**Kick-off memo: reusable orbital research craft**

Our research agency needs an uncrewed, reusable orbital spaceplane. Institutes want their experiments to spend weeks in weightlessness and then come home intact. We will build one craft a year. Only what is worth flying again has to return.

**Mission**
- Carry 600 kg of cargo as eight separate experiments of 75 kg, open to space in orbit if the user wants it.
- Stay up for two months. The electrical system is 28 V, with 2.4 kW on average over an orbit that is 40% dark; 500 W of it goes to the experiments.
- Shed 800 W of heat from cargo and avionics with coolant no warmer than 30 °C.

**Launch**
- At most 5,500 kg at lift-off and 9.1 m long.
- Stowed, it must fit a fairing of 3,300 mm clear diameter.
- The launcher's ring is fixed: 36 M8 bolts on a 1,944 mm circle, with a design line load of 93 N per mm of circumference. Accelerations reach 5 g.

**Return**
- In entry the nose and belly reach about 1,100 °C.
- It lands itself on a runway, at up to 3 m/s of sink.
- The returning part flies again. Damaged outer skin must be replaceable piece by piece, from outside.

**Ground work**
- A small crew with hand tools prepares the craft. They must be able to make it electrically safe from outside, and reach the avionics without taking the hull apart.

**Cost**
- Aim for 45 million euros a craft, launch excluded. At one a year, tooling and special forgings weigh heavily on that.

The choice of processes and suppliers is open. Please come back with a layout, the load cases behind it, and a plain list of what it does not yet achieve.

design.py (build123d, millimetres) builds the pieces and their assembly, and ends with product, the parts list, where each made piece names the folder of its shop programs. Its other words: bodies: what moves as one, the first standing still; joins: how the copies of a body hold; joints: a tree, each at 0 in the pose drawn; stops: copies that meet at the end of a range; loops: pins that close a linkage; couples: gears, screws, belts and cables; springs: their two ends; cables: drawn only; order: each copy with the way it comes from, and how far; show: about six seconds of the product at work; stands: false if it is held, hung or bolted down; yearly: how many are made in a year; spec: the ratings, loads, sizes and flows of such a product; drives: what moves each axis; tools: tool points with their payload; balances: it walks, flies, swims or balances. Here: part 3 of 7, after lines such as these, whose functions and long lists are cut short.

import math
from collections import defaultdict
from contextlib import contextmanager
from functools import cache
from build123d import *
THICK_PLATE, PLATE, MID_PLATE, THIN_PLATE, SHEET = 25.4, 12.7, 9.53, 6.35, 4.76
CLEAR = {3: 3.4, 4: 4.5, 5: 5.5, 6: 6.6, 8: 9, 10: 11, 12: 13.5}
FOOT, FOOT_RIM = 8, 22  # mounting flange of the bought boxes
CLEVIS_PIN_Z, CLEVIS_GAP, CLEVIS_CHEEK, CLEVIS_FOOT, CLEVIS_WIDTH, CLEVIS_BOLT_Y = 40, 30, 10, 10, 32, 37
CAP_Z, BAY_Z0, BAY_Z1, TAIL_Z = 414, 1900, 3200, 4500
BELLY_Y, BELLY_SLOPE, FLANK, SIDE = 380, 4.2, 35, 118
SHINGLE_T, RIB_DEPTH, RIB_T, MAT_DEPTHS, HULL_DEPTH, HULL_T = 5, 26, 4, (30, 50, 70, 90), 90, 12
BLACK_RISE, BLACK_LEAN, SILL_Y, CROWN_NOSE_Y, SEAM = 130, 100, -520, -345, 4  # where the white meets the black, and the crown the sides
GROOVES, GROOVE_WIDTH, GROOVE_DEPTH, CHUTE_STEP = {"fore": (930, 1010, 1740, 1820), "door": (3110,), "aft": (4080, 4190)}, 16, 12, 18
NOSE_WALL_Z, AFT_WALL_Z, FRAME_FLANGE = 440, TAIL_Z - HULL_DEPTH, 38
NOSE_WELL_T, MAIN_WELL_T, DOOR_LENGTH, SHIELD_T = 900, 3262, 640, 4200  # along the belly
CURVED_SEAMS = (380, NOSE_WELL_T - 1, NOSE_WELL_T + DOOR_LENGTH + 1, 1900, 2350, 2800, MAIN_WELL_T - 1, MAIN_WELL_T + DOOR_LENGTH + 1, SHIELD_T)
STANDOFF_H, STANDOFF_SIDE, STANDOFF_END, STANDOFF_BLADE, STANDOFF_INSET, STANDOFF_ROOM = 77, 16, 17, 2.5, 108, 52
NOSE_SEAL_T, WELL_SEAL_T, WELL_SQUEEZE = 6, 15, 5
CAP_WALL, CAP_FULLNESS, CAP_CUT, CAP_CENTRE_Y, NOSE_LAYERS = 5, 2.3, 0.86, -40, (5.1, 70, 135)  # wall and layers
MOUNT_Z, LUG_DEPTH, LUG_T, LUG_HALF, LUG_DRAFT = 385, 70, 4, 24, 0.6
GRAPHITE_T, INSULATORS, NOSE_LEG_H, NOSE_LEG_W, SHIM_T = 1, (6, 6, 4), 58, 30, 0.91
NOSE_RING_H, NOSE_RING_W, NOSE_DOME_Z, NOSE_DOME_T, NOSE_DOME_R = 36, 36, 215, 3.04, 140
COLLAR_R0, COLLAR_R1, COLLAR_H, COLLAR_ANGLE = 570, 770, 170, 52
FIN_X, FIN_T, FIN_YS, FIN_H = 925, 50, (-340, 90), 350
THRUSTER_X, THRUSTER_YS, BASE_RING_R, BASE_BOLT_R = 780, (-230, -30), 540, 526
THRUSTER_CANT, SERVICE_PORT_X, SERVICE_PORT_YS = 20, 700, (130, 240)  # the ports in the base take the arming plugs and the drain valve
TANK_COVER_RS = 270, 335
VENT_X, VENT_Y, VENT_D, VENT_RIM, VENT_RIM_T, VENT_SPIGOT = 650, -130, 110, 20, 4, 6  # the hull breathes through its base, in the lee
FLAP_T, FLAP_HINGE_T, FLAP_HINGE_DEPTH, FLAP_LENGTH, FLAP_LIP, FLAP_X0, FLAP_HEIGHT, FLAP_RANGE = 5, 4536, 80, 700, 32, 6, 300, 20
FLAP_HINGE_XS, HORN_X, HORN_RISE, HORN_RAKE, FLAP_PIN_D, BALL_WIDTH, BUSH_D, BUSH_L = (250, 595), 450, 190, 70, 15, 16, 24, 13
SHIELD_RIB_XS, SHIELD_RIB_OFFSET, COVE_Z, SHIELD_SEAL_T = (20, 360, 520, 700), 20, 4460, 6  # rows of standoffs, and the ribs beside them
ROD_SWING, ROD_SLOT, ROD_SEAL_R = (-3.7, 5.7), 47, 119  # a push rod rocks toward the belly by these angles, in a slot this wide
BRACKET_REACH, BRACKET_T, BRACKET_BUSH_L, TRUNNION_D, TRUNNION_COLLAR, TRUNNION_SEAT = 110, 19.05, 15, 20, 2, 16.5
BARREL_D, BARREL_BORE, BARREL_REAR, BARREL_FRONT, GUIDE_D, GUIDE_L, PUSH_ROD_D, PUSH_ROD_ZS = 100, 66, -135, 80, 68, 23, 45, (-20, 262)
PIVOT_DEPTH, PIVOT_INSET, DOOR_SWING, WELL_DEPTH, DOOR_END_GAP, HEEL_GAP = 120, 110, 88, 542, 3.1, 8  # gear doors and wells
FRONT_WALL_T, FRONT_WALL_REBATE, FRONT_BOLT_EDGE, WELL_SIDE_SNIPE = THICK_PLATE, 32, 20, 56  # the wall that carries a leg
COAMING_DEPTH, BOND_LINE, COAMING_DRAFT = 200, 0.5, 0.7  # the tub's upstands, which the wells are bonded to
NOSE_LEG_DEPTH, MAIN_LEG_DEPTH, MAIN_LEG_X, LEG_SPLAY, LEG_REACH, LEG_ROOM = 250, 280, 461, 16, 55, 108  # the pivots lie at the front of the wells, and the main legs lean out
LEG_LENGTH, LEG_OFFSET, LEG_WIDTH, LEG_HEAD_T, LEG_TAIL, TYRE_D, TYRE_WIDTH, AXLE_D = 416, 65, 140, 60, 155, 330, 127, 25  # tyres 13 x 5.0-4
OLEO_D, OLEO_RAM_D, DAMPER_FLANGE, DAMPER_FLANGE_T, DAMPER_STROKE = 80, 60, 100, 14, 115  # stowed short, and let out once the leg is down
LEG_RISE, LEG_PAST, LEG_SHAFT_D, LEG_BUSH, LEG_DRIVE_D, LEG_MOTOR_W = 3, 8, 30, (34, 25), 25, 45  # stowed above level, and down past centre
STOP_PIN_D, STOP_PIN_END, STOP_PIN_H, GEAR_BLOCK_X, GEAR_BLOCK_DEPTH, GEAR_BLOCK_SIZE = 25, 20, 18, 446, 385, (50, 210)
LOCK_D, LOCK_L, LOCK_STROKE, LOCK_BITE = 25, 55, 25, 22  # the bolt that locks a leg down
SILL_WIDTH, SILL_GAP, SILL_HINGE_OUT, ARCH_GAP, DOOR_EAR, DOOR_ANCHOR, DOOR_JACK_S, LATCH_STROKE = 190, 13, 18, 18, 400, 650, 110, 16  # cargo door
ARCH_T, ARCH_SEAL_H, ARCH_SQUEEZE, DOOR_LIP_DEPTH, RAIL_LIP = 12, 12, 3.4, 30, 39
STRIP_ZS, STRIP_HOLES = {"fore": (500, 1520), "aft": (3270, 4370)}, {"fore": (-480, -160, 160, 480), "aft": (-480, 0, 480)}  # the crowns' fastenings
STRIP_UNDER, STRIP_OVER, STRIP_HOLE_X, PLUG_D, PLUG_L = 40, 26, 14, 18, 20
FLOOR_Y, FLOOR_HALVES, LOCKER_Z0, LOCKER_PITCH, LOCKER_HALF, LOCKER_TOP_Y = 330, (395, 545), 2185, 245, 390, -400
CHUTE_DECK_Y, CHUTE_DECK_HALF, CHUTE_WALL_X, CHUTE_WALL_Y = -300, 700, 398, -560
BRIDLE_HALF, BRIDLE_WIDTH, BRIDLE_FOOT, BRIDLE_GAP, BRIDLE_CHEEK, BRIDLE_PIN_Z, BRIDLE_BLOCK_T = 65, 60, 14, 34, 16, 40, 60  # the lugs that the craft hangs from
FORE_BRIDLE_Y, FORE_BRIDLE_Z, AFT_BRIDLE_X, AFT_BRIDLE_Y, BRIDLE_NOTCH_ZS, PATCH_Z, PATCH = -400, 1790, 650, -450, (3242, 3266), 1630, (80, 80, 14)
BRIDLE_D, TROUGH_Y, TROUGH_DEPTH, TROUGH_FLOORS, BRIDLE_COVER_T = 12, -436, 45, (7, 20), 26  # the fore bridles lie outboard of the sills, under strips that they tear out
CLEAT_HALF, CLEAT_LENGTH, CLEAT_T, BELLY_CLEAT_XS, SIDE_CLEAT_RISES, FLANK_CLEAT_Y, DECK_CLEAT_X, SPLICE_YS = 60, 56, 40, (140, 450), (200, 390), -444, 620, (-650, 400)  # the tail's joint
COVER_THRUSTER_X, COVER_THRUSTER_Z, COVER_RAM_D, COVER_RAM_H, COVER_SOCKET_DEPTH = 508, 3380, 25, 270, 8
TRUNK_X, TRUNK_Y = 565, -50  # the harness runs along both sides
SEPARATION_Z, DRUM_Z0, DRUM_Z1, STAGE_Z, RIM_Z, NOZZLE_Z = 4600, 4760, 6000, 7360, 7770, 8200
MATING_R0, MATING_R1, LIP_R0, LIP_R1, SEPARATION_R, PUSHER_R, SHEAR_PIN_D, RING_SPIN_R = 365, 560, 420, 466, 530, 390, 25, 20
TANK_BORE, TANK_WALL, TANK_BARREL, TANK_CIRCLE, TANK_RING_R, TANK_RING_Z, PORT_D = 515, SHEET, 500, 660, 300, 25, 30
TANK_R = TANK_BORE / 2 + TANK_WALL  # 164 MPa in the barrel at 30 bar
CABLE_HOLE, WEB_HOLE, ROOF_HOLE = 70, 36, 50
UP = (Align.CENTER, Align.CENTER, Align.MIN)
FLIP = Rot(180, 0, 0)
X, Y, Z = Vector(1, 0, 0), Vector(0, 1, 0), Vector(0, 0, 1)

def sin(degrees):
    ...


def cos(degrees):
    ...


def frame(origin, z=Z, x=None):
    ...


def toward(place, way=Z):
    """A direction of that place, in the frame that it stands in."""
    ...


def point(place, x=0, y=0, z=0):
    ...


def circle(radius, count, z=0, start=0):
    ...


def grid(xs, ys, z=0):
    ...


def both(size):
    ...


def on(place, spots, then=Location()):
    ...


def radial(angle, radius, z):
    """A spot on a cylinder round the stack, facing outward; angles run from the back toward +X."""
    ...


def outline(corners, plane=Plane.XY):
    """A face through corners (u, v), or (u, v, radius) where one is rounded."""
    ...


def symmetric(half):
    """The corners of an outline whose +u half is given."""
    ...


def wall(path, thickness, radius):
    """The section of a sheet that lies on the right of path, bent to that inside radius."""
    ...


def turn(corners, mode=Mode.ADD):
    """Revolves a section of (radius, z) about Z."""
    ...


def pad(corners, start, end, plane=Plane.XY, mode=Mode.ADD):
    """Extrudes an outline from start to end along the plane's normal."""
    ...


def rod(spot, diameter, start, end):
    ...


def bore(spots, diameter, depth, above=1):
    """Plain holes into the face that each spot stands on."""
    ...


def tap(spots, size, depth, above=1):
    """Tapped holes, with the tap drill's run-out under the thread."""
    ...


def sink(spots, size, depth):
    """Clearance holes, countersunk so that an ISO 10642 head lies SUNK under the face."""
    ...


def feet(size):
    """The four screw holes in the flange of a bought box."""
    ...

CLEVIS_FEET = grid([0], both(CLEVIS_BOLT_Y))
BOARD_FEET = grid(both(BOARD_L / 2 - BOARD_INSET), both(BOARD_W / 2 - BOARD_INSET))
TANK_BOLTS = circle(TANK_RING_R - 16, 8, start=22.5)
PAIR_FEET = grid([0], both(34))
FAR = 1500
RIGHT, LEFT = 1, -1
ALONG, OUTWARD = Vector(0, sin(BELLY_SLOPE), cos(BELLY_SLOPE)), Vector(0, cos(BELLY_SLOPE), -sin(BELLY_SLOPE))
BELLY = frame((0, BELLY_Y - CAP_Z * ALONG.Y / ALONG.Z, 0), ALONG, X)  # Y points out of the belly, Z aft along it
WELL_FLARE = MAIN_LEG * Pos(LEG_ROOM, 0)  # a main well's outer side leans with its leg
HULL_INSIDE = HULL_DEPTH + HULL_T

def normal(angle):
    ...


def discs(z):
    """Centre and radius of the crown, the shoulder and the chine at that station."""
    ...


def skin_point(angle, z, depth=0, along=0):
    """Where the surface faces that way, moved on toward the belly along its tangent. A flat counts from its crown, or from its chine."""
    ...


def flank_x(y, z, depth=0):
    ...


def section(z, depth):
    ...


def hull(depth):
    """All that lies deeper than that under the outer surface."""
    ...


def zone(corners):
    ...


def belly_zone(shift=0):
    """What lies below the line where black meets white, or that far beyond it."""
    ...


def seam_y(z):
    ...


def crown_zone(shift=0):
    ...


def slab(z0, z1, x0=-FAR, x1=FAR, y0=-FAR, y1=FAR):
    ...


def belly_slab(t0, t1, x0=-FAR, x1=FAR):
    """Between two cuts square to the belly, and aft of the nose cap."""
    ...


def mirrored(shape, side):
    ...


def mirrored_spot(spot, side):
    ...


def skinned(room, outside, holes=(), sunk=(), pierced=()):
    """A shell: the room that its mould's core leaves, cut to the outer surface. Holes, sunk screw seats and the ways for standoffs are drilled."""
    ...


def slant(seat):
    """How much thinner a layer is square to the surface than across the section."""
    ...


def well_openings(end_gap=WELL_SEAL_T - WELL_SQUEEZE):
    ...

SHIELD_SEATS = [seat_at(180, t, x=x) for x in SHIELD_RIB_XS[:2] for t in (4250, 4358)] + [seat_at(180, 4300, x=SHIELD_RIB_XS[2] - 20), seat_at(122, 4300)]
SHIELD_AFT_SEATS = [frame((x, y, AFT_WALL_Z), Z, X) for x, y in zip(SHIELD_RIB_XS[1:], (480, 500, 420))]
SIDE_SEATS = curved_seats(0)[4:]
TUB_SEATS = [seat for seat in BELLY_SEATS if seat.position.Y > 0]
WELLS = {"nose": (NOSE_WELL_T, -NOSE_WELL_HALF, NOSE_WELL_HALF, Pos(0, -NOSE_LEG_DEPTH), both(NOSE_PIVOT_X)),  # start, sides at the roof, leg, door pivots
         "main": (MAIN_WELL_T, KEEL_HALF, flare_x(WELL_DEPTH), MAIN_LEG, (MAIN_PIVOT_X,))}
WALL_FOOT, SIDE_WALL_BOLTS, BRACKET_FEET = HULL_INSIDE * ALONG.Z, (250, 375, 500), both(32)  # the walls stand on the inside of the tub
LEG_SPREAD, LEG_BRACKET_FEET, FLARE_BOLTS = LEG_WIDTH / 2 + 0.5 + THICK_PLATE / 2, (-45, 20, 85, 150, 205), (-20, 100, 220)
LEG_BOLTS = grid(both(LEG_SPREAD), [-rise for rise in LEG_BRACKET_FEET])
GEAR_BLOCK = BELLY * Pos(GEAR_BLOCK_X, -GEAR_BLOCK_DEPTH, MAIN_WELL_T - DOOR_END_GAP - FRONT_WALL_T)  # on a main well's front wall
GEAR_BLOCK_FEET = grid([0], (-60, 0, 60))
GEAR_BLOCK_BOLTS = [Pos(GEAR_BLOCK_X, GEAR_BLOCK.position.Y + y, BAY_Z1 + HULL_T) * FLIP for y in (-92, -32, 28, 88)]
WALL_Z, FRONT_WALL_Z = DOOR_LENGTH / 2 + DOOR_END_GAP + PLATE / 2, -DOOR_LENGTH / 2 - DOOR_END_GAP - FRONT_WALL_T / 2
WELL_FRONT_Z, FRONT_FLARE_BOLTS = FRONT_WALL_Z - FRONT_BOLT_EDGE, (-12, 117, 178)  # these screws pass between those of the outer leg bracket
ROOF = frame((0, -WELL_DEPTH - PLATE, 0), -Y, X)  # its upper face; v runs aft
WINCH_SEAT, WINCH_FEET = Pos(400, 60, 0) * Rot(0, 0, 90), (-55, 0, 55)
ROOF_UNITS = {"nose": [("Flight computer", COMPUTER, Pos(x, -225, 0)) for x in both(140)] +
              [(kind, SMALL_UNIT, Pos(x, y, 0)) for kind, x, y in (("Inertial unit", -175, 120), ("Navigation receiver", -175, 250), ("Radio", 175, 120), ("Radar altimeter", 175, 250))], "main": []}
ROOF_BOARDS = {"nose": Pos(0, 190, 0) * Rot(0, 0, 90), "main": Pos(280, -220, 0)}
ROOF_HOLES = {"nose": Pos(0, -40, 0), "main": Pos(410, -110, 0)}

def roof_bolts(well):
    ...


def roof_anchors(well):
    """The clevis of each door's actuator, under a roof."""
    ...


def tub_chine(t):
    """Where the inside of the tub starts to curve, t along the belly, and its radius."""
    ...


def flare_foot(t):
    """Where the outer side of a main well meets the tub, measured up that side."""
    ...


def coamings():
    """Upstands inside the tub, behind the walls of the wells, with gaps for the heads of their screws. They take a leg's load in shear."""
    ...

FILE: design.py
@cache
def make_well_wall(well, aft, side=RIGHT):
    """The front wall carries the leg. Its foot is rebated for the head of the door's pivot and the bulkhead's flange."""
    t0, x0, x1, leg, pivots = WELLS[well]
    start, radius = tub_chine(t0 + DOOR_LENGTH / 2 + (WALL_Z if aft else -WALL_Z) - PLATE / 2)
    thickness = PLATE if aft else FRONT_WALL_T
    face, inner = Pos(0, 0, thickness / 2), [frame((x0, -depth, 0), -X) for depth in SIDE_WALL_BOLTS]
    outer = [WELL_FLARE * frame((0, -rise, 0), X) for rise in (FLARE_BOLTS if aft else FRONT_FLARE_BOLTS)] if well == "main" else on(Rot(0, 180, 0), inner)
    top = [frame((x, -WELL_DEPTH, 0), -Y) for x in roof_bolts(well)]

    def plan(rise):
        return symmetric([(start + radius, -WELL_DEPTH), (start + radius, -WALL_FOOT - rise, radius)])
    with BuildPart() as plate:
        pad(plan(0), thickness / 2 - PLATE, thickness / 2)
        if not aft:
            pad(plan(FRONT_WALL_REBATE), *both(thickness / 2))
        add([slab(*both(thickness), x1=x0), (WELL_FLARE if well == "main" else Pos(x1, 0)) * slab(*both(thickness), 0)], mode=Mode.SUBTRACT)
        bore(on(face, grid(pivots, [-PIVOT_DEPTH])), 10, PLATE)
        if aft:
            tap(top, 6, 16)
            tap(inner + outer, 6, 14)
        else:
            bore(on(face * leg, LEG_BOLTS) + on(face * Pos(GEAR_BLOCK_X, -GEAR_BLOCK_DEPTH), GEAR_BLOCK_FEET) * (well == "main"), CLEAR[10], thickness)
            tap(top + inner + outer, 10, 26)
    return mirrored(plate.part, side)


@cache
def make_gear_block():
    """A wedge between a main well's front wall and the aft bay bulkhead, which takes the leg's load from it."""
    def thickness(y):
        return (point(GEAR_BLOCK, y=y).Z - BAY_Z1 - HULL_T) / ALONG.Z
    low, high = both(GEAR_BLOCK_SIZE[1] / 2)
    with BuildPart() as block:
        pad([(low, 0), (high, 0), (high, -thickness(high)), (low, -thickness(low))], *both(GEAR_BLOCK_SIZE[0] / 2), Plane.YZ)
        tap(GEAR_BLOCK_FEET + on(GEAR_BLOCK.inverse(), GEAR_BLOCK_BOLTS), 10, 26)
    return block.part


@cache
def make_well_roof(well):
    """Drawn with its upper face at z = 0. The main wells share one, turned over."""
    _, x0, x1, *_ = WELLS[well]
    with BuildPart() as plate:
        pad([(x0, WELL_FRONT_Z, 3), (x1, WELL_FRONT_Z, 3), (x1, WALL_Z + PLATE / 2, 3), (x0, WALL_Z + PLATE / 2, 3)], -PLATE, 0)
        bore(grid(roof_bolts(well), [WALL_Z]), CLEAR[6], PLATE)
        bore(grid(roof_bolts(well), [FRONT_WALL_Z]), CLEAR[10], PLATE)
        bore([ROOF.inverse() * anchor * foot for anchor in roof_anchors(well) for foot in CLEVIS_FEET], 6, PLATE)
        bore([seat * foot for _, size, seat in ROOF_UNITS[well] for foot in feet(size)], 6, PLATE)
        bore(on(ROOF_BOARDS[well], BOARD_FEET), 3, PLATE)
        bore([ROOF_HOLES[well]], ROOF_HOLE, PLATE)
        if well == "main":
            bore(on(WINCH_SEAT, grid(WINCH_FEET, [0])), CLEAR[8], PLATE)
    return plate.part


@cache
def make_well_side(outer=False):
    """The outer side of a main well leans, and stands on the chine, which falls away aft."""
    half = WALL_Z + 10
    chine = [(half * k / 3, flare_foot(MAIN_WELL_T + DOOR_LENGTH / 2 + half * k / 3)) for k in range(-3, 4)]
    foot = chine if outer else [(u, WALL_FOOT + 4 * BOND_LINE) for u in both(half)]
    top = (WELL_DEPTH + WELL_FLARE.position.Y) / cos(LEG_SPLAY) if outer else WELL_DEPTH
    with BuildPart() as plate:
        pad([*foot, (half, top, 2), (WELL_FRONT_Z, top, 2), (WELL_FRONT_Z, foot[0][1] + WELL_SIDE_SNIPE)], *both(THIN_PLATE / 2))
        bore(grid([WALL_Z], FLARE_BOLTS if outer else SIDE_WALL_BOLTS, THIN_PLATE / 2), CLEAR[6], THIN_PLATE)
        bore(grid([FRONT_WALL_Z], FRONT_FLARE_BOLTS if outer else SIDE_WALL_BOLTS, THIN_PLATE / 2), CLEAR[10], THIN_PLATE)
    return plate.part


@cache
def make_trunnion_bracket():
    """Carries a flap actuator. Drawn about its bore, with its foot toward +X."""
    with BuildPart() as bracket:
        pad([(BRACKET_REACH, -48), (BRACKET_REACH, 48), (BRACKET_REACH - 28, 48, 10), (-27, 24, 22), (-27, -24, 22), (BRACKET_REACH - 28, -48, 10)], *both(BRACKET_T / 2))
        bore([Pos(0, 0, BRACKET_T / 2)], TRUNNION_D + 3, BRACKET_T)
        tap([frame((BRACKET_REACH, y, 0), X) for y in BRACKET_FEET], 8, 22)
    return bracket.part


# A leg is drawn about its pivot, with the wheel toward -Z; Z of the pivot points forward.
OLEO, OLEO_FEET = Pos(0, -LEG_OFFSET, 0), grid(both(39), both(39))
FORK_GAP, FORK_HALF, FORK_CROWN, FORK_TIP = 68, 88, 30, 28
DAMPER_ZS = -LEG_HEAD_T / 2, TYRE_D / 2 + 10 + FORK_CROWN - LEG_LENGTH
DAMPER_PLUG = frame((0, -OLEO_D / 2, -120), -Y)
LEG_STOP = point(Rot(90 + LEG_PAST, 0, 0), 0, 20 - LEG_TAIL, -(LEG_HEAD_T + STOP_PIN_D) / 2)
LEG_SCREWS, LEG_MOTOR_PLUG = [frame((x, LEG_HEAD_T / 2, 0), Y) for x in both(56)], frame((190, 50, LEG_MOTOR_W / 2), X)
LOCK_EYE = Pos(0, 25 - LEG_TAIL, 0)
LOCK_AXIS = point(Rot(90 + LEG_PAST, 0, 0) * LOCK_EYE)
LOCK_FEET, LOCK_PLUG = grid((26, 62), both(14)), frame((72, 0, LEG_MOTOR_W / 2), X)
AXLE_SCREWS = on(Pos(0, 0, -LEG_LENGTH - FORK_TIP) * FLIP, grid(both((FORK_GAP + FORK_HALF) / 2), [0]))
WHEEL_BRAKE_FEET, WHEEL_BRAKE_PLUG = grid(both(32), [0]) + grid([0], [32]), Pos(0, -40, FORK_GAP)


@cache
def make_leg_bracket():
    """Carries a leg, its stop pin, lock and motor, and stiffens the well's front wall. Drawn about its bore, with its foot toward +X."""
    top = Pos(0, 0, THICK_PLATE / 2)
    lock = top * Pos(LOCK_AXIS.Z, -LOCK_AXIS.Y, 0) * Rot(0, 0, 90)
    with BuildPart() as bracket:
        pad([(LEG_REACH, -65), (LEG_REACH, 225), (LEG_REACH - 35, 225, 10), (-158, 62, 20), (-158, -88, 24)], *both(THICK_PLATE / 2))
        bore([top], LEG_BUSH[0], THICK_PLATE)
        bore([top * Pos(LEG_STOP.Z, -LEG_STOP.Y, 0)], STOP_PIN_END, THICK_PLATE)
        bore([lock], LOCK_D, THICK_PLATE)
        bore(on(top, GEARMOTOR_BOLTS) + on(lock, LOCK_FEET), 6, THICK_PLATE)
        tap([frame((LEG_REACH, rise, 0), X) for rise in LEG_BRACKET_FEET], 10, 26)
    return bracket.part


@cache
def make_leg_head():
    """The damper's cylinder passes through it. With the leg down its tail lies on the stop pins, and the lock's bolt holds it there against drag."""
    half = LEG_HEAD_T / 2
    with BuildPart() as head:
        pad(symmetric([(LEG_WIDTH / 2, -LEG_TAIL, 5), (LEG_WIDTH / 2, half, 5)]), -half, half)
        side = frame((LEG_WIDTH / 2, 0, 0), X)
        bore([side], LEG_SHAFT_D, LEG_WIDTH)
        bore([LOCK_EYE * side], LOCK_D, LEG_WIDTH)
        bore([OLEO * Pos(0, 0, half)], OLEO_D, LEG_HEAD_T)
        bore(LEG_SCREWS, 8.2, half)
        tap(on(Pos(0, -half, 0), LEG_SCREWS), 8, 33)
        tap(on(OLEO * Pos(0, 0, -half) * FLIP, OLEO_FEET), 10, 26)
    return head.part


@cache
def make_leg_shaft():
    """Two screws across it tie it to the leg's head."""
    r, end, near = LEG_SHAFT_D / 2 - 0.02, LEG_DRIVE_D / 2 - 0.02, -LEG_SPREAD - THICK_PLATE / 2
    far = LEG_MOTOR_W - near
    with BuildPart() as shaft:
        turn([(0, near), (r - 1, near), (r, near + 1), (r, -near - 1), (end, -near - 1), (end, far - 1), (end - 1, far), (0, far)])
        bore([frame((r, 0, screw.position.X), X) for screw in LEG_SCREWS], 8.2, LEG_SHAFT_D)
    return shaft.part


@cache
def make_stop_pin():
    """Pressed into a bracket from the inside, up to its head."""
    r, end = STOP_PIN_D / 2, STOP_PIN_END / 2 + 0.025
    with BuildPart() as pin:
        turn([(0, STOP_PIN_H), (r - 1, STOP_PIN_H), (r, STOP_PIN_H - 1), (r, 0), (end, 0), (end, -24), (end - 1, -25), (0, -25)])
    return pin.part


@cache
def make_leg_motor():
    with BuildPart() as motor:
        Cylinder(52, LEG_MOTOR_W, align=UP)
        add(rod(LEG_MOTOR_PLUG, 44, -200, 0))
        bore([Pos(0, 0, LEG_MOTOR_W)], 35.06, LEG_MOTOR_W)
        bore(on(Pos(0, 0, LEG_MOTOR_W), GEARMOTOR_BOLTS), CLEAR[6], LEG_MOTOR_W)
    return motor.part


@cache
def make_leg_lock_case():
    """Drawn about its bolt, on the bracket's face."""
    with BuildPart() as case:
        add(slab(0, LEG_MOTOR_W, -22, LOCK_PLUG.position.X, -23, 23))
        bore([FLIP], LOCK_D - 0.14, LEG_MOTOR_W - 6.5)
        bore(on(Pos(0, 0, LEG_MOTOR_W), LOCK_FEET), CLEAR[6], LEG_MOTOR_W)
    return case.part


@cache
def make_leg_lock_bolt():
    """Its tapered tip is at the origin. A drag of 20 kN at the axle shears it with 170 MPa."""
    r = LOCK_D / 2 - 0.1
    with BuildPart() as bolt:
        turn([(0, 0), (r - 1.5, 0), (r, 4), (r, LOCK_L), (0, LOCK_L)])
    return bolt.part


def damper_half(z, diameter, start, end):
    """A barrel with a square flange, which stands on z."""
    with BuildPart() as half:
        pad(symmetric([(DAMPER_FLANGE / 2, -DAMPER_FLANGE / 2, 10), (DAMPER_FLANGE / 2, DAMPER_FLANGE / 2, 10)]), z, z + DAMPER_FLANGE_T)
        add(rod(Location(), diameter, start, end))
        bore(on(Pos(0, 0, z + DAMPER_FLANGE_T), OLEO_FEET), CLEAR[10], DAMPER_FLANGE_T)
    return half.part


@cache
def make_damper_cylinder():
    """Touching down at 3 m/s brings each main leg 5.2 kJ: 4.2 go into the damper and 1.2 can go into the tyre."""
    with BuildPart() as cylinder:
        add(damper_half(DAMPER_ZS[0] - DAMPER_FLANGE_T, OLEO_D - 0.1, DAMPER_ZS[1] + DAMPER_FLANGE_T, LEG_HEAD_T / 2))
        add(rod(Location(), OLEO_RAM_D + 0.08, DAMPER_ZS[1], LEG_HEAD_T / 2 - 12), mode=Mode.SUBTRACT)
    return cylinder.part


@cache
def make_damper_piston():
    return damper_half(DAMPER_ZS[1], OLEO_RAM_D, DAMPER_ZS[1], LEG_HEAD_T / 2 - 14)


@cache
def make_wheel_fork():
    tip, cheek = -LEG_LENGTH - FORK_TIP, frame((FORK_HALF, 0, -LEG_LENGTH), X, Y)
    with BuildPart() as fork:
        pad(symmetric([(FORK_HALF, DAMPER_ZS[1], 20), (FORK_HALF, tip, 3), (FORK_GAP, tip, 1), (FORK_GAP, DAMPER_ZS[1] - FORK_CROWN, 30)]), *both(DAMPER_FLANGE / 2), Plane.XZ)
        bore([cheek], AXLE_D, 2 * FORK_HALF)
        bore(on(cheek, WHEEL_BRAKE_FEET), CLEAR[8], FORK_HALF - FORK_GAP)
        bore(AXLE_SCREWS, CLEAR[6], FORK_TIP)
        tap(on(Pos(0, 0, DAMPER_ZS[1]), OLEO_FEET), 10, 24)
    return fork.part


@cache
def make_wheel_axle():
    """Flush with the fork; a screw through the tip of each cheek draws it into its bore."""
    r = AXLE_D / 2 - 0.02
    with BuildPart() as axle:
        turn([(0, -FORK_HALF), (r - 1, -FORK_HALF), (r, 1 - FORK_HALF), (r, FORK_HALF - 1), (r - 1, FORK_HALF), (0, FORK_HALF)])
        bore([frame((0, r, screw.position.X), Y) for screw in AXLE_SCREWS], 6, AXLE_D)
    return axle.part


@cache
def make_wheel_brake():
    """Lies in the dish of its wheel, with its back on the fork."""
    with BuildPart() as brake:
        turn([(20.05, 20.05), (44, 20.05), (44, FORK_GAP), (20.05, FORK_GAP)])
        bore(on(Pos(0, 0, FORK_GAP), WHEEL_BRAKE_FEET), 8, 18)
    return brake.part


@cache
def make_wheel():
    r, half, hub = TYRE_D / 2, TYRE_WIDTH / 2, FORK_GAP - 0.2
    side = [(AXLE_D / 2 + 0.01, hub), (20, hub), (20, 20), (46, 20), (48, half - 12), (70, half), (r, half, 50)]
    with BuildPart() as wheel:
        turn([*side, *((radius, -z, *round_off) for radius, z, *round_off in side[::-1])])
    return wheel.part


# ---------------------------------------------------------------- hull, bulkheads and white covering
HULL_ZS = NOSE_WALL_Z + PLATE, AFT_WALL_Z - THICK_PLATE
CARGO_DOOR_ZS, DOOR_LIP_ZS = ((BAY_Z0 + gap, BAY_Z1 - gap) for gap in (ARCH_GAP, SEAM))
ARCH_GAPS = (BAY_Z0, CARGO_DOOR_ZS[0]), (CARGO_DOOR_ZS[1], BAY_Z1)
RAIL_Y = SILL_Y - MID_PLATE - SILL_GAP
DOOR_RISE = RAIL_Y - MID_PLATE - SILL_Y


def cleat_seats(angle, spots):
    """Where the hull's inside meets the aft bulkhead, on both sides; Z points outward and Y aft."""
    return [frame((side * at.X, at.Y, HULL_ZS[1]), normal(side * angle), normal(side * angle + 90)) for side in (RIGHT, LEFT) for at in spots]


CLEAT_ANGLES = {"belly": 180, "side": SIDE, "flank": FLANK}
CLEATS = {"belly": cleat_seats(180, [Vector(x, skin_point(180, HULL_ZS[1], HULL_INSIDE).Y) for x in BELLY_CLEAT_XS]),
          "side": cleat_seats(SIDE, [skin_point(SIDE, HULL_ZS[1], HULL_INSIDE, -rise) for rise in SIDE_CLEAT_RISES]),
          "flank": cleat_seats(FLANK, [Vector(flank_x(FLANK_CLEAT_Y, HULL_ZS[1], HULL_INSIDE), FLANK_CLEAT_Y)]),
          "deck": cleat_seats(0, [Vector(DECK_CLEAT_X, CHUTE_DECK_Y + PLATE)])}
FRONT_CLEATS = [frame((x, CHUTE_DECK_Y + PLATE, BAY_Z1 + HULL_T), -Y, -X) for x in both(DECK_CLEAT_X)]
CLEAT_BOLTS = [frame((x, 0, 14 - CLEAT_T), -Y, X) for x in both(22)]
SPLICES, SPLICE_FEET = grid([0], SPLICE_YS), grid(both(40), both(35))


def cleat_face(name):
    """The outer face of a cleat, which follows the hull's taper."""
    angle = CLEAT_ANGLES.get(name)
    taper = (skin_point(angle, TAIL_Z) - skin_point(angle, TAIL_Z - 1)).dot(normal(angle)) if angle else 0
    return Rot(math.degrees(math.atan(taper)), 0, 0)


def cleat_screws(name, wall=HULL_T, seats=None):
    """The screws into those cleats, on the far side of the wall that they lie on."""
    face = cleat_face(name)
    return [seat * face * spot for seat in seats or CLEATS[name] for spot in grid((-44, 0, 44), [-32], wall * toward(face).Z)]


@cache
def make_cleat(name):
    """Bonded and bolted into the corner: three M10 go through the hull's wall or the deck, two into the bulkhead.
    The launch puts 16 kN on a belly cleat."""
    toe = point(cleat_face(name), y=-CLEAT_LENGTH / toward(cleat_face(name)).Z)
    with BuildPart() as cleat:
        pad([(0, 0), (toe.Y, toe.Z), (toe.Y, -CLEAT_T, 3), (0, -CLEAT_T)], *both(CLEAT_HALF), Plane.YZ)
        bore(on(Location(), CLEAT_BOLTS, FLIP), CLEAR[10], CLEAT_LENGTH)
        tap(cleat_screws(name, 0, [Location()]), 10, 26)
    return cleat.part


@cache
def make_bulkhead_splice():
    """Joins the halves of the aft bulkhead."""
    with BuildPart() as splice:
        pad(symmetric([(62, -57, 10), (62, 57, 10)]), 0, PLATE)
        bore(on(Pos(0, 0, PLATE), SPLICE_FEET), CLEAR[10], PLATE)
    return splice.part


@cache
def hull_room(name):
    region = {"tub": lambda: (slab(*HULL_ZS) & belly_zone()).cut(*well_openings(DOOR_END_GAP)),
              "side": lambda: slab(*HULL_ZS, 0).cut(belly_zone(), crown_zone(), slab(*BRIDLE_NOTCH_ZS, y1=SILL_Y + 25)),
              "fore": lambda: slab(HULL_ZS[0], BAY_Z0) & crown_zone(),
              "aft": lambda: slab(BAY_Z1, HULL_ZS[1]) & crown_zone(),
              "door": lambda: slab(*CARGO_DOOR_ZS) & crown_zone(DOOR_RISE)}[name]()
    if name == "door":  # a rib spreads the actuator's push
        z, y = point(DOOR_JACK_SEATS[1]).Z, SILL_Y + DOOR_RISE
        rib = Solid.extrude(outline([(y + 10, z - 5), (y + 10, z + 5), (y - 150, z + 8), (y - 150, z - 8)], Plane.YZ.offset(-FAR)), X * 2 * FAR)
        return region - (hull(HULL_INSIDE) - rib)
    bosses = coamings() if name == "tub" else [cover_boss(side) for side in (RIGHT, LEFT)] if name == "aft" else []
    return region - (hull(HULL_INSIDE).cut(*bosses) if bosses else hull(HULL_INSIDE))


def cover_boss(side):
    """Inside the parachute cover. Its socket takes a thruster's ram on two crossed ribs, whose ends are square to the push."""
    floor, r = frame((side * COVER_THRUSTER_X, CHUTE_DECK_Y - COVER_RAM_H - 0.5, COVER_THRUSTER_Z), -Y, X), COVER_RAM_D / 2
    mouth = floor * Pos(0, 0, -COVER_SOCKET_DEPTH)
    ribs = [Solid.extrude(outline(symmetric([(2.5, 0), (3.5, 60)]), plane.offset(-2 * r)), plane.z_dir * 4 * r) for plane in (Plane.XZ, Plane.YZ)]
    return (mouth * Solid.make_cone(r + 8, r + 9, 65)).cut(mouth * Solid.make_cone(r + 3, r + 1, COVER_SOCKET_DEPTH), *(floor * cell for cell in Solid.make_cone(r + 1, r, 60).cut(*ribs).solids()))


@cache
def make_hull_tub():
    """The load-bearing hull under the shingles."""
    with BuildPart() as tub:
        add(skinned(hull_room("tub"), hull(HULL_DEPTH), [mirrored_spot(seat, side) for seat in TUB_SEATS + SHIELD_SEATS for side in (RIGHT, LEFT)]))
        sink(cleat_screws("belly"), 10, HULL_T + 1)
    return tub.part


def flank_seat(z):
    """On the outside of the hull's flank, ahead of the bay; Y runs aft."""
    at, aft = (Vector(flank_x(FORE_BRIDLE_Y, station, HULL_DEPTH), FORE_BRIDLE_Y, station) for station in (z, z + 1))
    return frame(at, normal(FLANK + 90).cross(aft - at), normal(FLANK + 90))


FORE_BRIDLE, PATCH_SEAT = flank_seat(FORE_BRIDLE_Z), flank_seat(PATCH_Z)
BLOCK_SEAT = FORE_BRIDLE * Pos(0, 0, -HULL_T * slant(FORE_BRIDLE))
SIDE_CLEAT_SCREWS = [spot for spot in cleat_screws("side") + cleat_screws("flank") if spot.position.X > 0]


@cache
def make_hull_side(side):
    with BuildPart() as panel:
        add(skinned(hull_room("side"), hull(HULL_DEPTH), [*SIDE_SEATS, PATCH_SEAT]))
        bore(on(FORE_BRIDLE, BRIDLE_FEET), CLEAR[10], HULL_T + 1)
        sink(SIDE_CLEAT_SCREWS, 10, HULL_T + 1)
    return mirrored(panel.part, side)


def strip_seat(name, side):
    """Inside the hull, half way along a crown's seam; X points up the flank."""
    ends = [Vector(side * flank_x(seam_y(z), z, HULL_INSIDE), seam_y(z), z) for z in STRIP_ZS[name]]
    along = (ends[1] - ends[0]).normalized()
    out = along.cross(normal(side * (FLANK - 90))) * side
    return frame((ends[0] + ends[1]) / 2, out, out.cross(along) * side)


def crown_spots(name, depth=HULL_INSIDE):
    """The axes of a crown's fasteners, at that depth under the outer surface."""
    rise = (HULL_INSIDE - depth) * toward(strip_seat(name, RIGHT)).dot(normal(FLANK))
    return [strip_seat(name, side) * spot for side in (RIGHT, LEFT) for spot in grid([STRIP_HOLE_X], STRIP_HOLES[name], rise)]


@cache
def make_hull_crown(name):
    with BuildPart() as crown:
        add(skinned(hull_room(name), hull(HULL_DEPTH)))
        if name in STRIP_ZS:
            bore(crown_spots(name, HULL_DEPTH), CLEAR[5] if name == "fore" else 8.1, HULL_T + 1)
    return crown.part


@cache
def make_crown_strip(name):
    """Bonded inside the side panel; the crown is fastened to it."""
    half = (STRIP_ZS[name][1] - STRIP_ZS[name][0]) / 2
    with BuildPart() as strip:
        pad([(-STRIP_UNDER, -half, 5), (STRIP_OVER, -half, 5), (STRIP_OVER, half, 5), (-STRIP_UNDER, half, 5)], -MID_PLATE, 0)
        bore(grid([STRIP_HOLE_X], STRIP_HOLES[name]), 5 if name == "fore" else 8, MID_PLATE)
    return strip.part


@cache
def make_cover_bolt_head():
    """An explosive bolt parts at z = 0. This half is bonded into the parachute cover, and leaves with it."""
    grip = (crown_spots("aft", HULL_DEPTH)[0].position - crown_spots("aft")[0].position).length
    with BuildPart() as head:
        with BuildSketch(Plane.XY.offset(grip)):
            RegularPolygon(6.5, 6, major_radius=False)
        extrude(amount=8)
        Cylinder(4, grip, align=UP)
    return head.part


@cache
def make_cover_bolt_stud():
    with BuildPart() as stud:
        turn([(0, 0), (4, 0), (4, -MID_PLATE), (3, -MID_PLATE), (3, -16), (0, -16)])
    return stud.part


LUG_HOLLOW_ZS = [FORE_BRIDLE_Z + reach for reach in both(BRIDLE_HALF + 18)]
CROSSING_ZS = BRIDLE_NOTCH_ZS[0] - 26, BRIDLE_NOTCH_ZS[1]


def trough_point(z):
    """The bottom of the V that a fore bridle lies in."""
    return Vector(flank_x(TROUGH_Y, z, TROUGH_DEPTH), TROUGH_Y, z)


def trough(z0, z1, inboard=False, lift=0):
    """What lies over the V's floor and outboard of its upright wall. At the lug, and where the bridle crosses into the hull, a second floor runs inboard in place of the wall."""
    def corners(z):
        bottom = trough_point(z) - Y * lift
        outer, inner = bottom + normal(TROUGH_FLOORS[0] + 90) * 200, bottom + normal(TROUGH_FLOORS[1] - 90) * 300
        floor = [inner, bottom, outer] if inboard else [bottom, outer]
        return [*((at.X, at.Y) for at in floor), (outer.X, -FAR), (floor[0].X, -FAR)]
    return zone(corners) & slab(z0, z1)


@cache
def bridle_way():
    return trough(*LUG_HOLLOW_ZS, True) + trough(LUG_HOLLOW_ZS[1], CROSSING_ZS[0]) + trough(*CROSSING_ZS, True)


@cache
def bridle_cover_room():
    """It spans the V over the bridle, and fills the crossing down to it."""
    cold = hull(BRIDLE_COVER_T) - (trough(*CROSSING_ZS, True, 1.5 * BRIDLE_D) - hull(HULL_DEPTH))
    return bridle_way().cut(crown_zone(), cold)


@cache
def make_bridle_cover(side):
    """Bonded along its edges only. When the parafoil opens, the bridle rips it out from aft to the lug, and rises clear of sill and door.."""
    return mirrored(skinned(bridle_cover_room(), hull(0)), side)


@cache
def covering_room(name):
    region = {"side": lambda: (belly_slab(CURVED_SEAMS[1] + SEAM / 2, 2 * TAIL_Z, 0) & slab(0, TAIL_Z)).cut(belly_zone(-SEAM / 2), crown_zone()),
              "fore": lambda: slab(CAP_Z + SEAM, BAY_Z0) & crown_zone(-SEAM / 2),
              "aft": lambda: slab(BAY_Z1, TAIL_Z) & crown_zone(-SEAM / 2),
              "door": lambda: slab(*DOOR_LIP_ZS) & crown_zone(DOOR_RISE)}[name]()
    if name == "side":  # hollows for the antenna and the bridle's lug
        hollows = ((PATCH_Z - 50, PATCH_Z + 50, FORE_BRIDLE_Y + 30, 72), (*LUG_HOLLOW_ZS, FORE_BRIDLE_Y + 25, BRIDLE_COVER_T))
        region = region.cut(*(slab(z0, z1, y1=y) & hull(depth) for z0, z1, y, depth in hollows))
    if name == "door":  # a lip at each end comes down on the arch's seal
        region = region.cut(*(slab(*zs) & hull(DOOR_LIP_DEPTH) for zs in ARCH_GAPS))
    return region - hull(HULL_DEPTH)


@cache
def covering_form(name):
    """The outside of a panel: a side has the bridle's trough, a crown its cross seams. The parachute cover stands proud."""
    if name == "side":
        return hull(0) - bridle_way()
    depth = -CHUTE_STEP if name == "aft" else 0
    grooves = [(z - GROOVE_WIDTH / 2, z + GROOVE_WIDTH / 2) for z in GROOVES[name]] + list(ARCH_GAPS) * (name == "door")
    return hull(depth).cut(*(slab(*zs, y1=-300) - hull(depth + GROOVE_DEPTH) for zs in grooves))


@cache
def make_crown_covering(name):
    with BuildPart() as covering:
        add(skinned(covering_room(name), covering_form(name)))
        if name in STRIP_ZS:
            bore(crown_spots(name, -2 * CHUTE_STEP), PLUG_D, HULL_INSIDE + 2 * CHUTE_STEP)
    return covering.part


@cache
def make_side_covering(side):
    return mirrored(skinned(covering_room("side"), covering_form("side")), side)


@cache
def base_form():
    """Half of the base, with its share of the collar and the fin that screens its thrusters."""
    collar = outline([(COLLAR_R0, TAIL_Z), (COLLAR_R1, TAIL_Z), (COLLAR_R1 - 70, TAIL_Z + COLLAR_H, 40), (COLLAR_R0 + 25, TAIL_Z + COLLAR_H, 20)], Plane.XZ)
    with BuildPart() as base:
        add(slab(AFT_WALL_Z, TAIL_Z, 0))
        add(hull(HULL_DEPTH), mode=Mode.INTERSECT)
        add(belly_zone(-SEAM / 2), mode=Mode.SUBTRACT)
        add(ROD_SEAT * slab(0, HULL_DEPTH - SHINGLE_T, *both(ROD_SLOT / 2), -80, rod_sweep(TAIL_Z)[0]))  # a tongue shuts the push rod's notch
        add(Solid.revolve(Rot(0, 0, -90) * collar, COLLAR_ANGLE, Axis.Z))
        pad([(FIN_YS[0], TAIL_Z), (FIN_YS[1], TAIL_Z), (FIN_YS[1] - 8, TAIL_Z + FIN_H + 30, 14), (FIN_YS[1] - 150, TAIL_Z + 130, 150)], FIN_X, FIN_X + FIN_T, Plane.YZ)
        bore([Pos(0, 0, TAIL_Z)], 2 * BASE_RING_R + 12, HULL_DEPTH, 0)
        bore(grid([THRUSTER_X], THRUSTER_YS, TAIL_Z), 148, HULL_DEPTH, 0)
        bore(grid([SERVICE_PORT_X], SERVICE_PORT_YS, TAIL_Z), 42, HULL_DEPTH, 0)
        bore([Pos(VENT_X, VENT_Y, TAIL_Z)], VENT_D, HULL_DEPTH, 0)
    return base.part


@cache
def make_base_covering(side):
    top = TAIL_Z + COLLAR_H - 60
    hollow = outline([(COLLAR_R0 + 50, AFT_WALL_Z), (COLLAR_R1 - 45, AFT_WALL_Z), (COLLAR_R1 - 100, top, 12), (COLLAR_R0 + 65, top, 12)], Plane.XZ)
    with BuildPart() as base:
        add(base_form())
        add(Solid.revolve(Rot(0, 0, -87) * hollow, COLLAR_ANGLE - 7, Axis.Z), mode=Mode.SUBTRACT)
    return mirrored(base.part, side)


FRAME_ZS = {"fore": BAY_Z0 - FRAME_FLANGE, "aft": BAY_Z1}
FRAME_CABLE_HOLES = grid(both(TRUNK_X), [TRUNK_Y])


def block_reach(depth):
    """From the middle of a bridle block to the bulkhead, that far under the hull's inside."""
    return (FRAME_ZS["fore"] - point(BLOCK_SEAT, z=-depth).Z) / toward(BLOCK_SEAT, Y).Z


BLOCK_BOLTS = [frame(point(BLOCK_SEAT, x, block_reach(BRIDLE_BLOCK_T - 14), 14 - BRIDLE_BLOCK_T), Z, X) for x in both(16)]


@cache
def frame_room(name):
    z = FRAME_ZS[name]
    holes = FRAME_CABLE_HOLES + [Pos(point(DOOR_JACK_SEATS[0], 0, 240, CLEVIS_PIN_Z).X, FLOOR_Y - CLEVIS_PIN_Z - 8)] * (name == "fore")  # a key reaches the door actuator's pin
    ways = [Pos(0, 0, z - 1) * hole * Solid.make_cone(40, 41, HULL_T + 2) for hole in holes]
    return slab(z, z + FRAME_FLANGE).cut(hull(HULL_INSIDE + HULL_T) & slab(z + HULL_T, TAIL_Z), *ways)


@cache
def make_bay_bulkhead(name):
    """A web with a flange that is bonded into the hull."""
    with BuildPart() as bulkhead:
        add(skinned(frame_room(name), hull(HULL_INSIDE + 0.1)))
        if name == "fore":
            bore([mirrored_spot(bolt, side) for bolt in BLOCK_BOLTS for side in (RIGHT, LEFT)], CLEAR[10], 1, HULL_T + 1)
        else:
            bore([seat * bolt for seat in FRONT_CLEATS for bolt in CLEAT_BOLTS], CLEAR[10], HULL_T + 1)
            bore([mirrored_spot(bolt, side) for bolt in GEAR_BLOCK_BOLTS for side in (RIGHT, LEFT)], CLEAR[10], 1, HULL_T + 1)
    return bulkhead.part


THRUSTER_FEET = grid(both(59), both(20))

FLAP_HINGE = BELLY * Pos(0, -FLAP_HINGE_DEPTH, FLAP_HINGE_T)
HORN_PIN = point(FLAP_HINGE, HORN_X, -HORN_RISE, HORN_RAKE)
TRUNNION = Vector(HORN_X, HORN_PIN.Y, HULL_ZS[1] - BRACKET_REACH)
TRUNNION_SPREAD = BARREL_D / 2 + TRUNNION_COLLAR + 0.2 + BRACKET_T / 2
SUPPORT_BOLT_YS = (506, 526, 546)
ROD_SEAT = Pos(HORN_X, TRUNNION.Y, AFT_WALL_Z)
BASE_BOLTS = circle(BASE_BOLT_R, 24, start=7.5)
BASE_CABLE_HOLE = Pos(370, -200, 0)
SERVICE_PORTS = grid(both(SERVICE_PORT_X), SERVICE_PORT_YS)
VENTS, VENT_FEET = grid(both(VENT_X), [VENT_Y]), circle((VENT_D + VENT_RIM) / 2, 4, start=45)
AFT_BRIDLES = [Pos(side * AFT_BRIDLE_X, AFT_BRIDLE_Y) * Rot(0, 0, -90 * side) for side in (LEFT, RIGHT)]
BRIDLE_FEET = grid(both(18), both(BRIDLE_HALF - 13))


def rod_sweep(z):
    """The ends of the slot that a push rod needs at that station."""
    return [(z - TRUNNION.Z) * sin(angle) / cos(angle) + end for angle, end in zip(ROD_SWING, both(ROD_SLOT / 2))]


@cache
def make_aft_bulkhead():
    """One half."""
    def mine(spots, feet=(Location(),)):
        return [Pos(0, 0, AFT_WALL_Z) * spot * foot for spot in spots for foot in feet if spot.position.X > 0]
    thrusters = grid([THRUSTER_X], THRUSTER_YS)
    with BuildPart() as plate:
        extrude(Face(section(HULL_ZS[1], HULL_DEPTH)), THICK_PLATE, dir=Z)
        add(slab(0, TAIL_Z, 0), mode=Mode.INTERSECT)
        bore([Pos(0, 0, AFT_WALL_Z)], 2 * TANK_R + 8, THICK_PLATE)
        bore(mine([BASE_CABLE_HOLE, *thrusters]), CABLE_HOLE, THICK_PLATE)
        pad(symmetric([(ROD_SLOT / 2, y, PUSH_ROD_D / 2) for y in rod_sweep(AFT_WALL_Z)]), -THICK_PLATE, 0, Plane(ROD_SEAT), Mode.SUBTRACT)
        bore(mine(SERVICE_PORTS), 42, THICK_PLATE)
        bore(mine(VENTS), VENT_D, THICK_PLATE)
        bore(mine(SERVICE_PORTS, PAIR_FEET) + mine(VENTS, VENT_FEET), 5, THICK_PLATE)
        bore(mine(thrusters, THRUSTER_FEET), 6, THICK_PLATE)
        bore(mine(TANK_BOLTS + BASE_BOLTS), 8, THICK_PLATE)
        bore(mine(AFT_BRIDLES, BRIDLE_FEET) + mine([splice * foot for splice in SPLICES for foot in SPLICE_FEET]), 10, THICK_PLATE)
        bore([seat * bolt for seats in CLEATS.values() for seat in seats for bolt in CLEAT_BOLTS if seat.position.X > 0], 10, THICK_PLATE)
        bore(mine(grid(FLAP_HINGE_XS, SUPPORT_BOLT_YS) + grid([HORN_X + x for x in both(TRUNNION_SPREAD)], [TRUNNION.Y + y for y in BRACKET_FEET])), CLEAR[8], THICK_PLATE)
        bore(SHIELD_AFT_SEATS, CLEAR[5], THICK_PLATE)
    return plate.part


@cache
def make_vent_screen():
    """Two of them let the hull's air out on the way up and in on the way down, so that door and parachute cover bear under 2 kPa.
    The spigot points to -Z."""
    r, clear = VENT_D / 2 - 0.5, VENT_D / 2 - 3
    with BuildPart() as screen:
        with BuildSketch():
            Circle(r)
            with GridLocations(20, 20, 5, 5):
                Rectangle(14, 14, mode=Mode.SUBTRACT)
        extrude(amount=1)
        turn([(clear, -VENT_SPIGOT), (r - 1, -VENT_SPIGOT), (r, 1 - VENT_SPIGOT), (r, 0), (VENT_D / 2 + VENT_RIM, 0), (VENT_D / 2 + VENT_RIM, VENT_RIM_T), (clear, VENT_RIM_T)])
        bore(on(Pos(0, 0, VENT_RIM_T), VENT_FEET), CLEAR[5], VENT_RIM_T)
    return screen.part


BASE_RING_SEAT = Pos(0, 0, SEPARATION_Z - THICK_PLATE - MID_PLATE) * FLIP
BASE_RING_H = BASE_RING_SEAT.position.Z - AFT_WALL_Z
BASE_RING_PATH = [(LIP_R0, 0), (LIP_R1, 0), (LIP_R1 + 22, BASE_RING_H), (BASE_RING_R, BASE_RING_H)]
NUT_LEAD_HOLE = radial(75, LIP_R1 + 20, TAIL_Z + 15)


@cache
def make_base_ring():
    """Leads from the aft bulkhead to the separation ring. Drawn as it lies on the mandrel."""
    with BuildPart() as ring:
        turn(wall(BASE_RING_PATH, MID_PLATE, RING_SPIN_R))
        bore(on(Pos(0, 0, BASE_RING_H), BASE_BOLTS), CLEAR[8], MID_PLATE)
        bore([BASE_RING_SEAT.inverse() * NUT_LEAD_HOLE], 14, 20)
    return ring.part


@cache
def tank_cover_form():
    inside, outside = TANK_COVER_RS
    with BuildPart() as form:
        turn([(0, 0), (LIP_R1 + 16, 0), (LIP_R1 + 8, outside - inside), (0, outside - inside)])
        Sphere(outside, arc_size1=0, align=UP)
    return form.part


@cache
def make_tank_cover():
    """Shields the hydrazine tank, its gas valve and the middle of the bulkhead from the wake."""
    with BuildPart() as cover:
        add(tank_cover_form())
        Sphere(TANK_COVER_RS[0], mode=Mode.SUBTRACT)
        turn([(0, 0), (TANK_RING_R + 4, 0), (TANK_RING_R + 3, 20), (28, 20), (22, TANK_R + 55), (0, TANK_R + 55)], Mode.SUBTRACT)
        add(BASE_CABLE_HOLE * Solid.make_cone(13, 11, HULL_DEPTH), mode=Mode.SUBTRACT)
    return cover.part


@cache
def make_entry_thruster():
    """The nozzles of each pair lean apart. Two that lie crosswise roll the craft with 210 N m; a row pitches it, a side yaws it."""
    knee = Pos(0, 0, 95) * Rot(-THRUSTER_CANT, 0, 0)
    with BuildPart() as thruster:
        turn([(0, -110), (30, -110), (30, 0), (72, 0), (72, FOOT), (36, FOOT), (36, 95), (26, 112), (0, 112)])
        add(knee * Solid.revolve(outline([(0, 0), (22, 0), (22, 30), (16, 45), (62, 185), (59, 185), (11, 47), (0, 47)], Plane.XZ), 360, Axis.Z))
        bore(on(Pos(0, 0, FOOT), THRUSTER_FEET), CLEAR[6], FOOT)
    return thruster.part


# ---------------------------------------------------------------- nose
@cache
def cap_form(depth):
    """The nose, that far under its outer surface."""
    def fullness(k):
        return (1 - (1 - k * CAP_CUT) ** CAP_FULLNESS) ** (1 / CAP_FULLNESS)
    rim, centre = section(CAP_Z, depth), Vector(0, CAP_CENTRE_Y, CAP_Z)
    shares = (1, 0.82, 0.64, 0.47, 0.32, 0.195, 0.103, 0.044, 0.0135, 0.002)
    return Solid.make_loft([Pos(0, 0, (k - 1) * (CAP_Z - depth) / (1 - shares[-1])) * rim.scale(fullness(k) / fullness(1), about=centre) for k in shares])


def rim_spot(angle, along, side=RIGHT):
    """On the cap's rim, at the level of the mounts; Z points outward and Y aft."""
    at = skin_point(angle, CAP_Z, 0, along)
    return frame((side * at.X, at.Y, MOUNT_Z), normal(side * angle), normal(side * angle + 90))


def rim_spots(half):
    return [rim_spot(angle, along, side) for angle, along in half for side in (RIGHT, LEFT)]


CHINE_X = discs(CAP_Z)[2][0].X
MOUNTS = rim_spots([(12, 0), (FLANK, 72), (FLANK, 217), (FLANK, 362), (SIDE, -228), (SIDE, -76), (180, CHINE_X - 210), (180, CHINE_X - 70)])
RING_BRACKETS = [rim_spot(0, 0), rim_spot(180, CHINE_X), *rim_spots([(FLANK, -5), (FLANK, 145), (FLANK, 290), (SIDE, -152), (149, 0), (180, CHINE_X - 140)])]
DOME_BOLTS = rim_spots([(FLANK, 72), (FLANK, 217), (SIDE, -110), (180, CHINE_X - 70)])
LUG_FACES = LUG_DEPTH - (CAP_Z - MOUNT_Z - 9) * sin(LUG_DRAFT) - 0.2, LUG_DEPTH + LUG_T + (CAP_Z - MOUNT_Z - 9) * sin(LUG_DRAFT) + 0.2
LEG_TOP = LUG_FACES[1] + GRAPHITE_T + INSULATORS[1]
RING_DEPTH = LEG_TOP + NOSE_LEG_H + SHIM_T
RING_ZS = MOUNT_Z - NOSE_RING_H / 2, MOUNT_Z + NOSE_RING_H / 2
LEG_FEET = grid(both(40), both(8))
BRACKET_TOES, BRACKET_HEELS = grid(both(11), [0]), grid(both(11), [-38])


def lug(mount, hollow=True, more=0):
    """An omega that runs from the rim to where it meets the cap."""
    def omega(z):
        grow = (CAP_Z - z) * sin(LUG_DRAFT) + more
        outside = [(LUG_HALF + 32 + grow, 10), (LUG_HALF + grow, -LUG_DEPTH - LUG_T - grow)]
        inside = [(LUG_HALF + 27 - grow, 10), (LUG_HALF - 4 - grow, grow - LUG_DEPTH)]
        corners = outside + [(-u, w) for u, w in outside[::-1]] + ([(-u, w) for u, w in inside] + inside[::-1] if hollow else [])
        return mount * Wire.make_polygon([(u, z - MOUNT_Z, w) for u, w in corners])
    return Solid.make_loft([omega(CAP_Z + 5), omega(120)], ruled=True)


@cache
def cap_room():
    return slab(-50, CAP_Z) - cap_form(CAP_WALL).cut(*(lug(mount) for mount in MOUNTS))


@cache
def make_nose_cap():
    with BuildPart() as cap:
        add(skinned(cap_room(), cap_form(0)))
        bore(on(Location(), MOUNTS, Pos(0, 0, -LUG_DEPTH)), CLEAR[6], LUG_T + 2, 2)
    return cap.part


NOSE_LAYER_ENDS = CAP_Z, RING_ZS[0] - 5


@cache
def nose_layer_room(layer):
    return slab(-50, NOSE_LAYER_ENDS[layer]) - cap_form(NOSE_LAYERS[layer + 1])


@cache
def nose_layer_form(layer):
    form = cap_form(NOSE_LAYERS[layer])
    return form if layer else form.cut(*(lug(mount, False, 3) for mount in MOUNTS))


@cache
def make_nose_insulation(layer):
    """Two nested shells."""
    return skinned(nose_layer_room(layer), nose_layer_form(layer))


@cache
def make_nose_seal():
    """Fills the seam behind the cap through the whole depth of the insulation."""
    with BuildPart() as seal:
        extrude(Face(section(CAP_Z, 1), [section(CAP_Z, HULL_DEPTH)]), NOSE_SEAL_T, dir=Z)
    return seal.part


def facets(angles, radii, depth):
    """The corners of a polygon whose sides lie that deep behind the cap's rim."""
    sides = [(normal(a), skin_point(abs(a), CAP_Z, depth).dot(normal(abs(a)))) for a in angles]
    corners = []
    for (m, g), (n, h), radius in zip(sides, sides[1:], radii):
        corners.append(((g * n.Y - h * m.Y) / m.cross(n).Z, (m.X * h - n.X * g) / m.cross(n).Z, radius))
    return symmetric([(0, *corners[0][1:]), *corners[1:]])


def dome_plan(inset):
    return facets((-FLANK, FLANK, SIDE, 180), [r - inset for r in (225, NOSE_DOME_R + 10, NOSE_DOME_R + 10)], RING_DEPTH + NOSE_RING_W + inset)


def bracket_seat(spot):
    """On the ring's aft face, with Z aft and Y outward."""
    return spot * Pos(0, NOSE_RING_H / 2, -RING_DEPTH - NOSE_RING_W / 2) * frame((0, 0, 0), Y, -X)


@cache
def make_nose_ring():
    """With a flat for each standoff and a pocket for each bracket's screws."""
    with BuildPart() as ring:
        pad(facets((-12, 12, FLANK, SIDE, 180), (20, 20, 30, 108), RING_DEPTH), *RING_ZS)
        pad(dome_plan(0), *RING_ZS, mode=Mode.SUBTRACT)
        for spot in RING_BRACKETS:
            pad(symmetric([(21, -10, 7), (21, 10, 7)]), -NOSE_RING_H, -12, Plane(bracket_seat(spot)), Mode.SUBTRACT)
        bore([bracket_seat(spot) * toe for spot in RING_BRACKETS for toe in BRACKET_TOES], CLEAR[5], 13)
        tap([mount * Pos(0, 0, -RING_DEPTH) * foot for mount in MOUNTS for foot in LEG_FEET], 4, 10)
        tap(on(Location(), DOME_BOLTS, Pos(0, 0, -RING_DEPTH - NOSE_RING_W) * FLIP), 5, 11)
    return ring.part


@cache
def dome_form(inset, end=RING_ZS[1] - 1):
    with BuildPart() as form:
        pad(dome_plan(inset + 0.05), NOSE_DOME_Z + inset, end)
        fillet(form.edges().group_by(Axis.Z)[0], NOSE_DOME_R - inset)
    return form.part


@cache
def make_nose_dome():
    """Closes the cold side of the nose."""
    with BuildPart() as dome:
        add(dome_form(0))
        add(dome_form(NOSE_DOME_T, CAP_Z), mode=Mode.SUBTRACT)
        bore(on(Location(), DOME_BOLTS, Pos(0, 0, -RING_DEPTH - NOSE_RING_W)), CLEAR[5], 5)
    return dome.part


@cache
def make_nose_standoff():
    """Two thin legs let the cap grow and hold back its heat."""
    with BuildPart() as standoff:
        pad(symmetric([(0, NOSE_LEG_H), (22, NOSE_LEG_H, 6), (29, 4, 4), (48, 4), (48, 0), (27, 0, 2), (19.8, NOSE_LEG_H - 3, 4), (0, NOSE_LEG_H - 3)]), *both(NOSE_LEG_W / 2), Plane.XZ)
        bore(on(Pos(0, 0, 4), LEG_FEET), CLEAR[4], 4)
        bore([Pos(0, 0, NOSE_LEG_H)], CLEAR[6], 3)
        bore(grid(both(45.5), [0], 4), 2, 4)  # for tying down sensor cables
    return standoff.part


@cache
def make_nose_shim():
    with BuildPart() as shim:
        pad([(-12, -NOSE_LEG_W / 2, 1), (8, -NOSE_LEG_W / 2, 1), (8, NOSE_LEG_W / 2, 1), (-12, NOSE_LEG_W / 2, 1)], 0, SHIM_T)
        bore(grid([0], both(8), SHIM_T), CLEAR[4], SHIM_T)
    return shim.part


@cache
def insulator(height):
    with BuildPart() as cone:
        turn([(3.2, 0), (9, 0), (9, 1.5), (6.5, height), (3.2, height)])
    return cone.part


@cache
def make_disc_springs():
    """Three DIN 2093 A 12.5 in series, as preloaded."""
    with BuildPart() as stack:
        turn([(3.1, 0), (6.25, 0), (6.25, 1.6), (4.5, 1.75), (6.25, 1.9), (6.25, 2.6), (3.1, 2.6), (3.1, 1), (4.8, 0.85), (3.1, 0.7)])
    return stack.part


@cache
def make_ring_bracket():
    """Steps from the ring's aft face to the nose bulkhead."""
    rise = NOSE_WALL_Z - RING_ZS[1]
    with BuildPart() as bracket:
        pad([(14, 0), (-22, 0, 2), (-22, rise - 12, 6), (-50, rise - 12, 1), (-50, rise), (-12, rise, 2), (-12, 12, 6), (14, 12, 1)], -20, 20, Plane.YZ)
        bore(on(Pos(0, 0, 12), BRACKET_TOES), 5, 12)
        bore(on(Pos(0, 0, rise), BRACKET_HEELS), 6, 12)
    return bracket.part


@cache
def make_nose_bulkhead():
    with BuildPart() as plate:
        extrude(Face(section(HULL_ZS[0], HULL_DEPTH)), PLATE, dir=-Z)
        bore([bracket_seat(spot) * Pos(0, 0, HULL_ZS[0] - RING_ZS[1]) * heel for spot in RING_BRACKETS for heel in BRACKET_HEELS], CLEAR[6], PLATE)
        bore([Pos(0, CAP_CENTRE_Y, HULL_ZS[0])], 240, PLATE)
    return plate.part


# ---------------------------------------------------------------- hinge shields, flaps and their actuators
SHIELD_PULL = (Y + Z).normalized()
SHIELD_BLOCK_XS = SEAM / 2, *(x + SHIELD_RIB_OFFSET for x in SHIELD_RIB_XS[1:]), FAR


@cache
def shield_form(depth):
    """The tail's lower corner, with the cove that the flap's nose turns in."""
    cove = [(-FAR, TAIL_Z), (535, TAIL_Z), (575, COVE_Z), (FAR, COVE_Z)]
    face = wall(cove, depth, 35)[len(cove):][::-1] if depth else wall(cove, 1, 35)[:len(cove)]
    return hull(depth) & Solid.extrude(outline([*face, (FAR, SHIELD_T - 200), (-FAR, SHIELD_T - 200)], Plane.YZ.offset(-50)), X * FAR)


def shield_openings():
    """Two windows for the flap's supports, a notch for its push rod, and the sweep of the base ring."""
    def window(x, y, z, width, height):
        plans = [frame((x, y, z), SHIELD_PULL, X) * Pos(0, 0, w) * outline(symmetric([(width / 2 + w / 50, -height / 2 - w / 50, 18), (width / 2 + w / 50, height / 2 + w / 50, 18)])) for w in (-130, 60)]
        return Solid.make_loft([plan.outer_wire() for plan in plans], ruled=True)
    return [*(window(x, 568, 4478, 66, 120) for x in FLAP_HINGE_XS), window(HORN_X, 385, TAIL_Z, 84, 130), rod(Location(), 2 * BASE_RING_R, AFT_WALL_Z - 1, TAIL_Z + 10)]


def cold_corner():
    return hull(HULL_DEPTH) & slab(0, AFT_WALL_Z)


def chine_pad(seat):
    """A boss that trails off along the mould's pull."""
    pull = toward(seat.inverse(), SHIELD_PULL)
    top, trail = seat * Pos(0, 0, STANDOFF_H), Vector(pull.X, pull.Y).normalized() * 24
    return Solid.make_loft([top * Wire.make_circle(11), top * Pos(trail + Z * 16) * Wire.make_circle(53)], ruled=True)
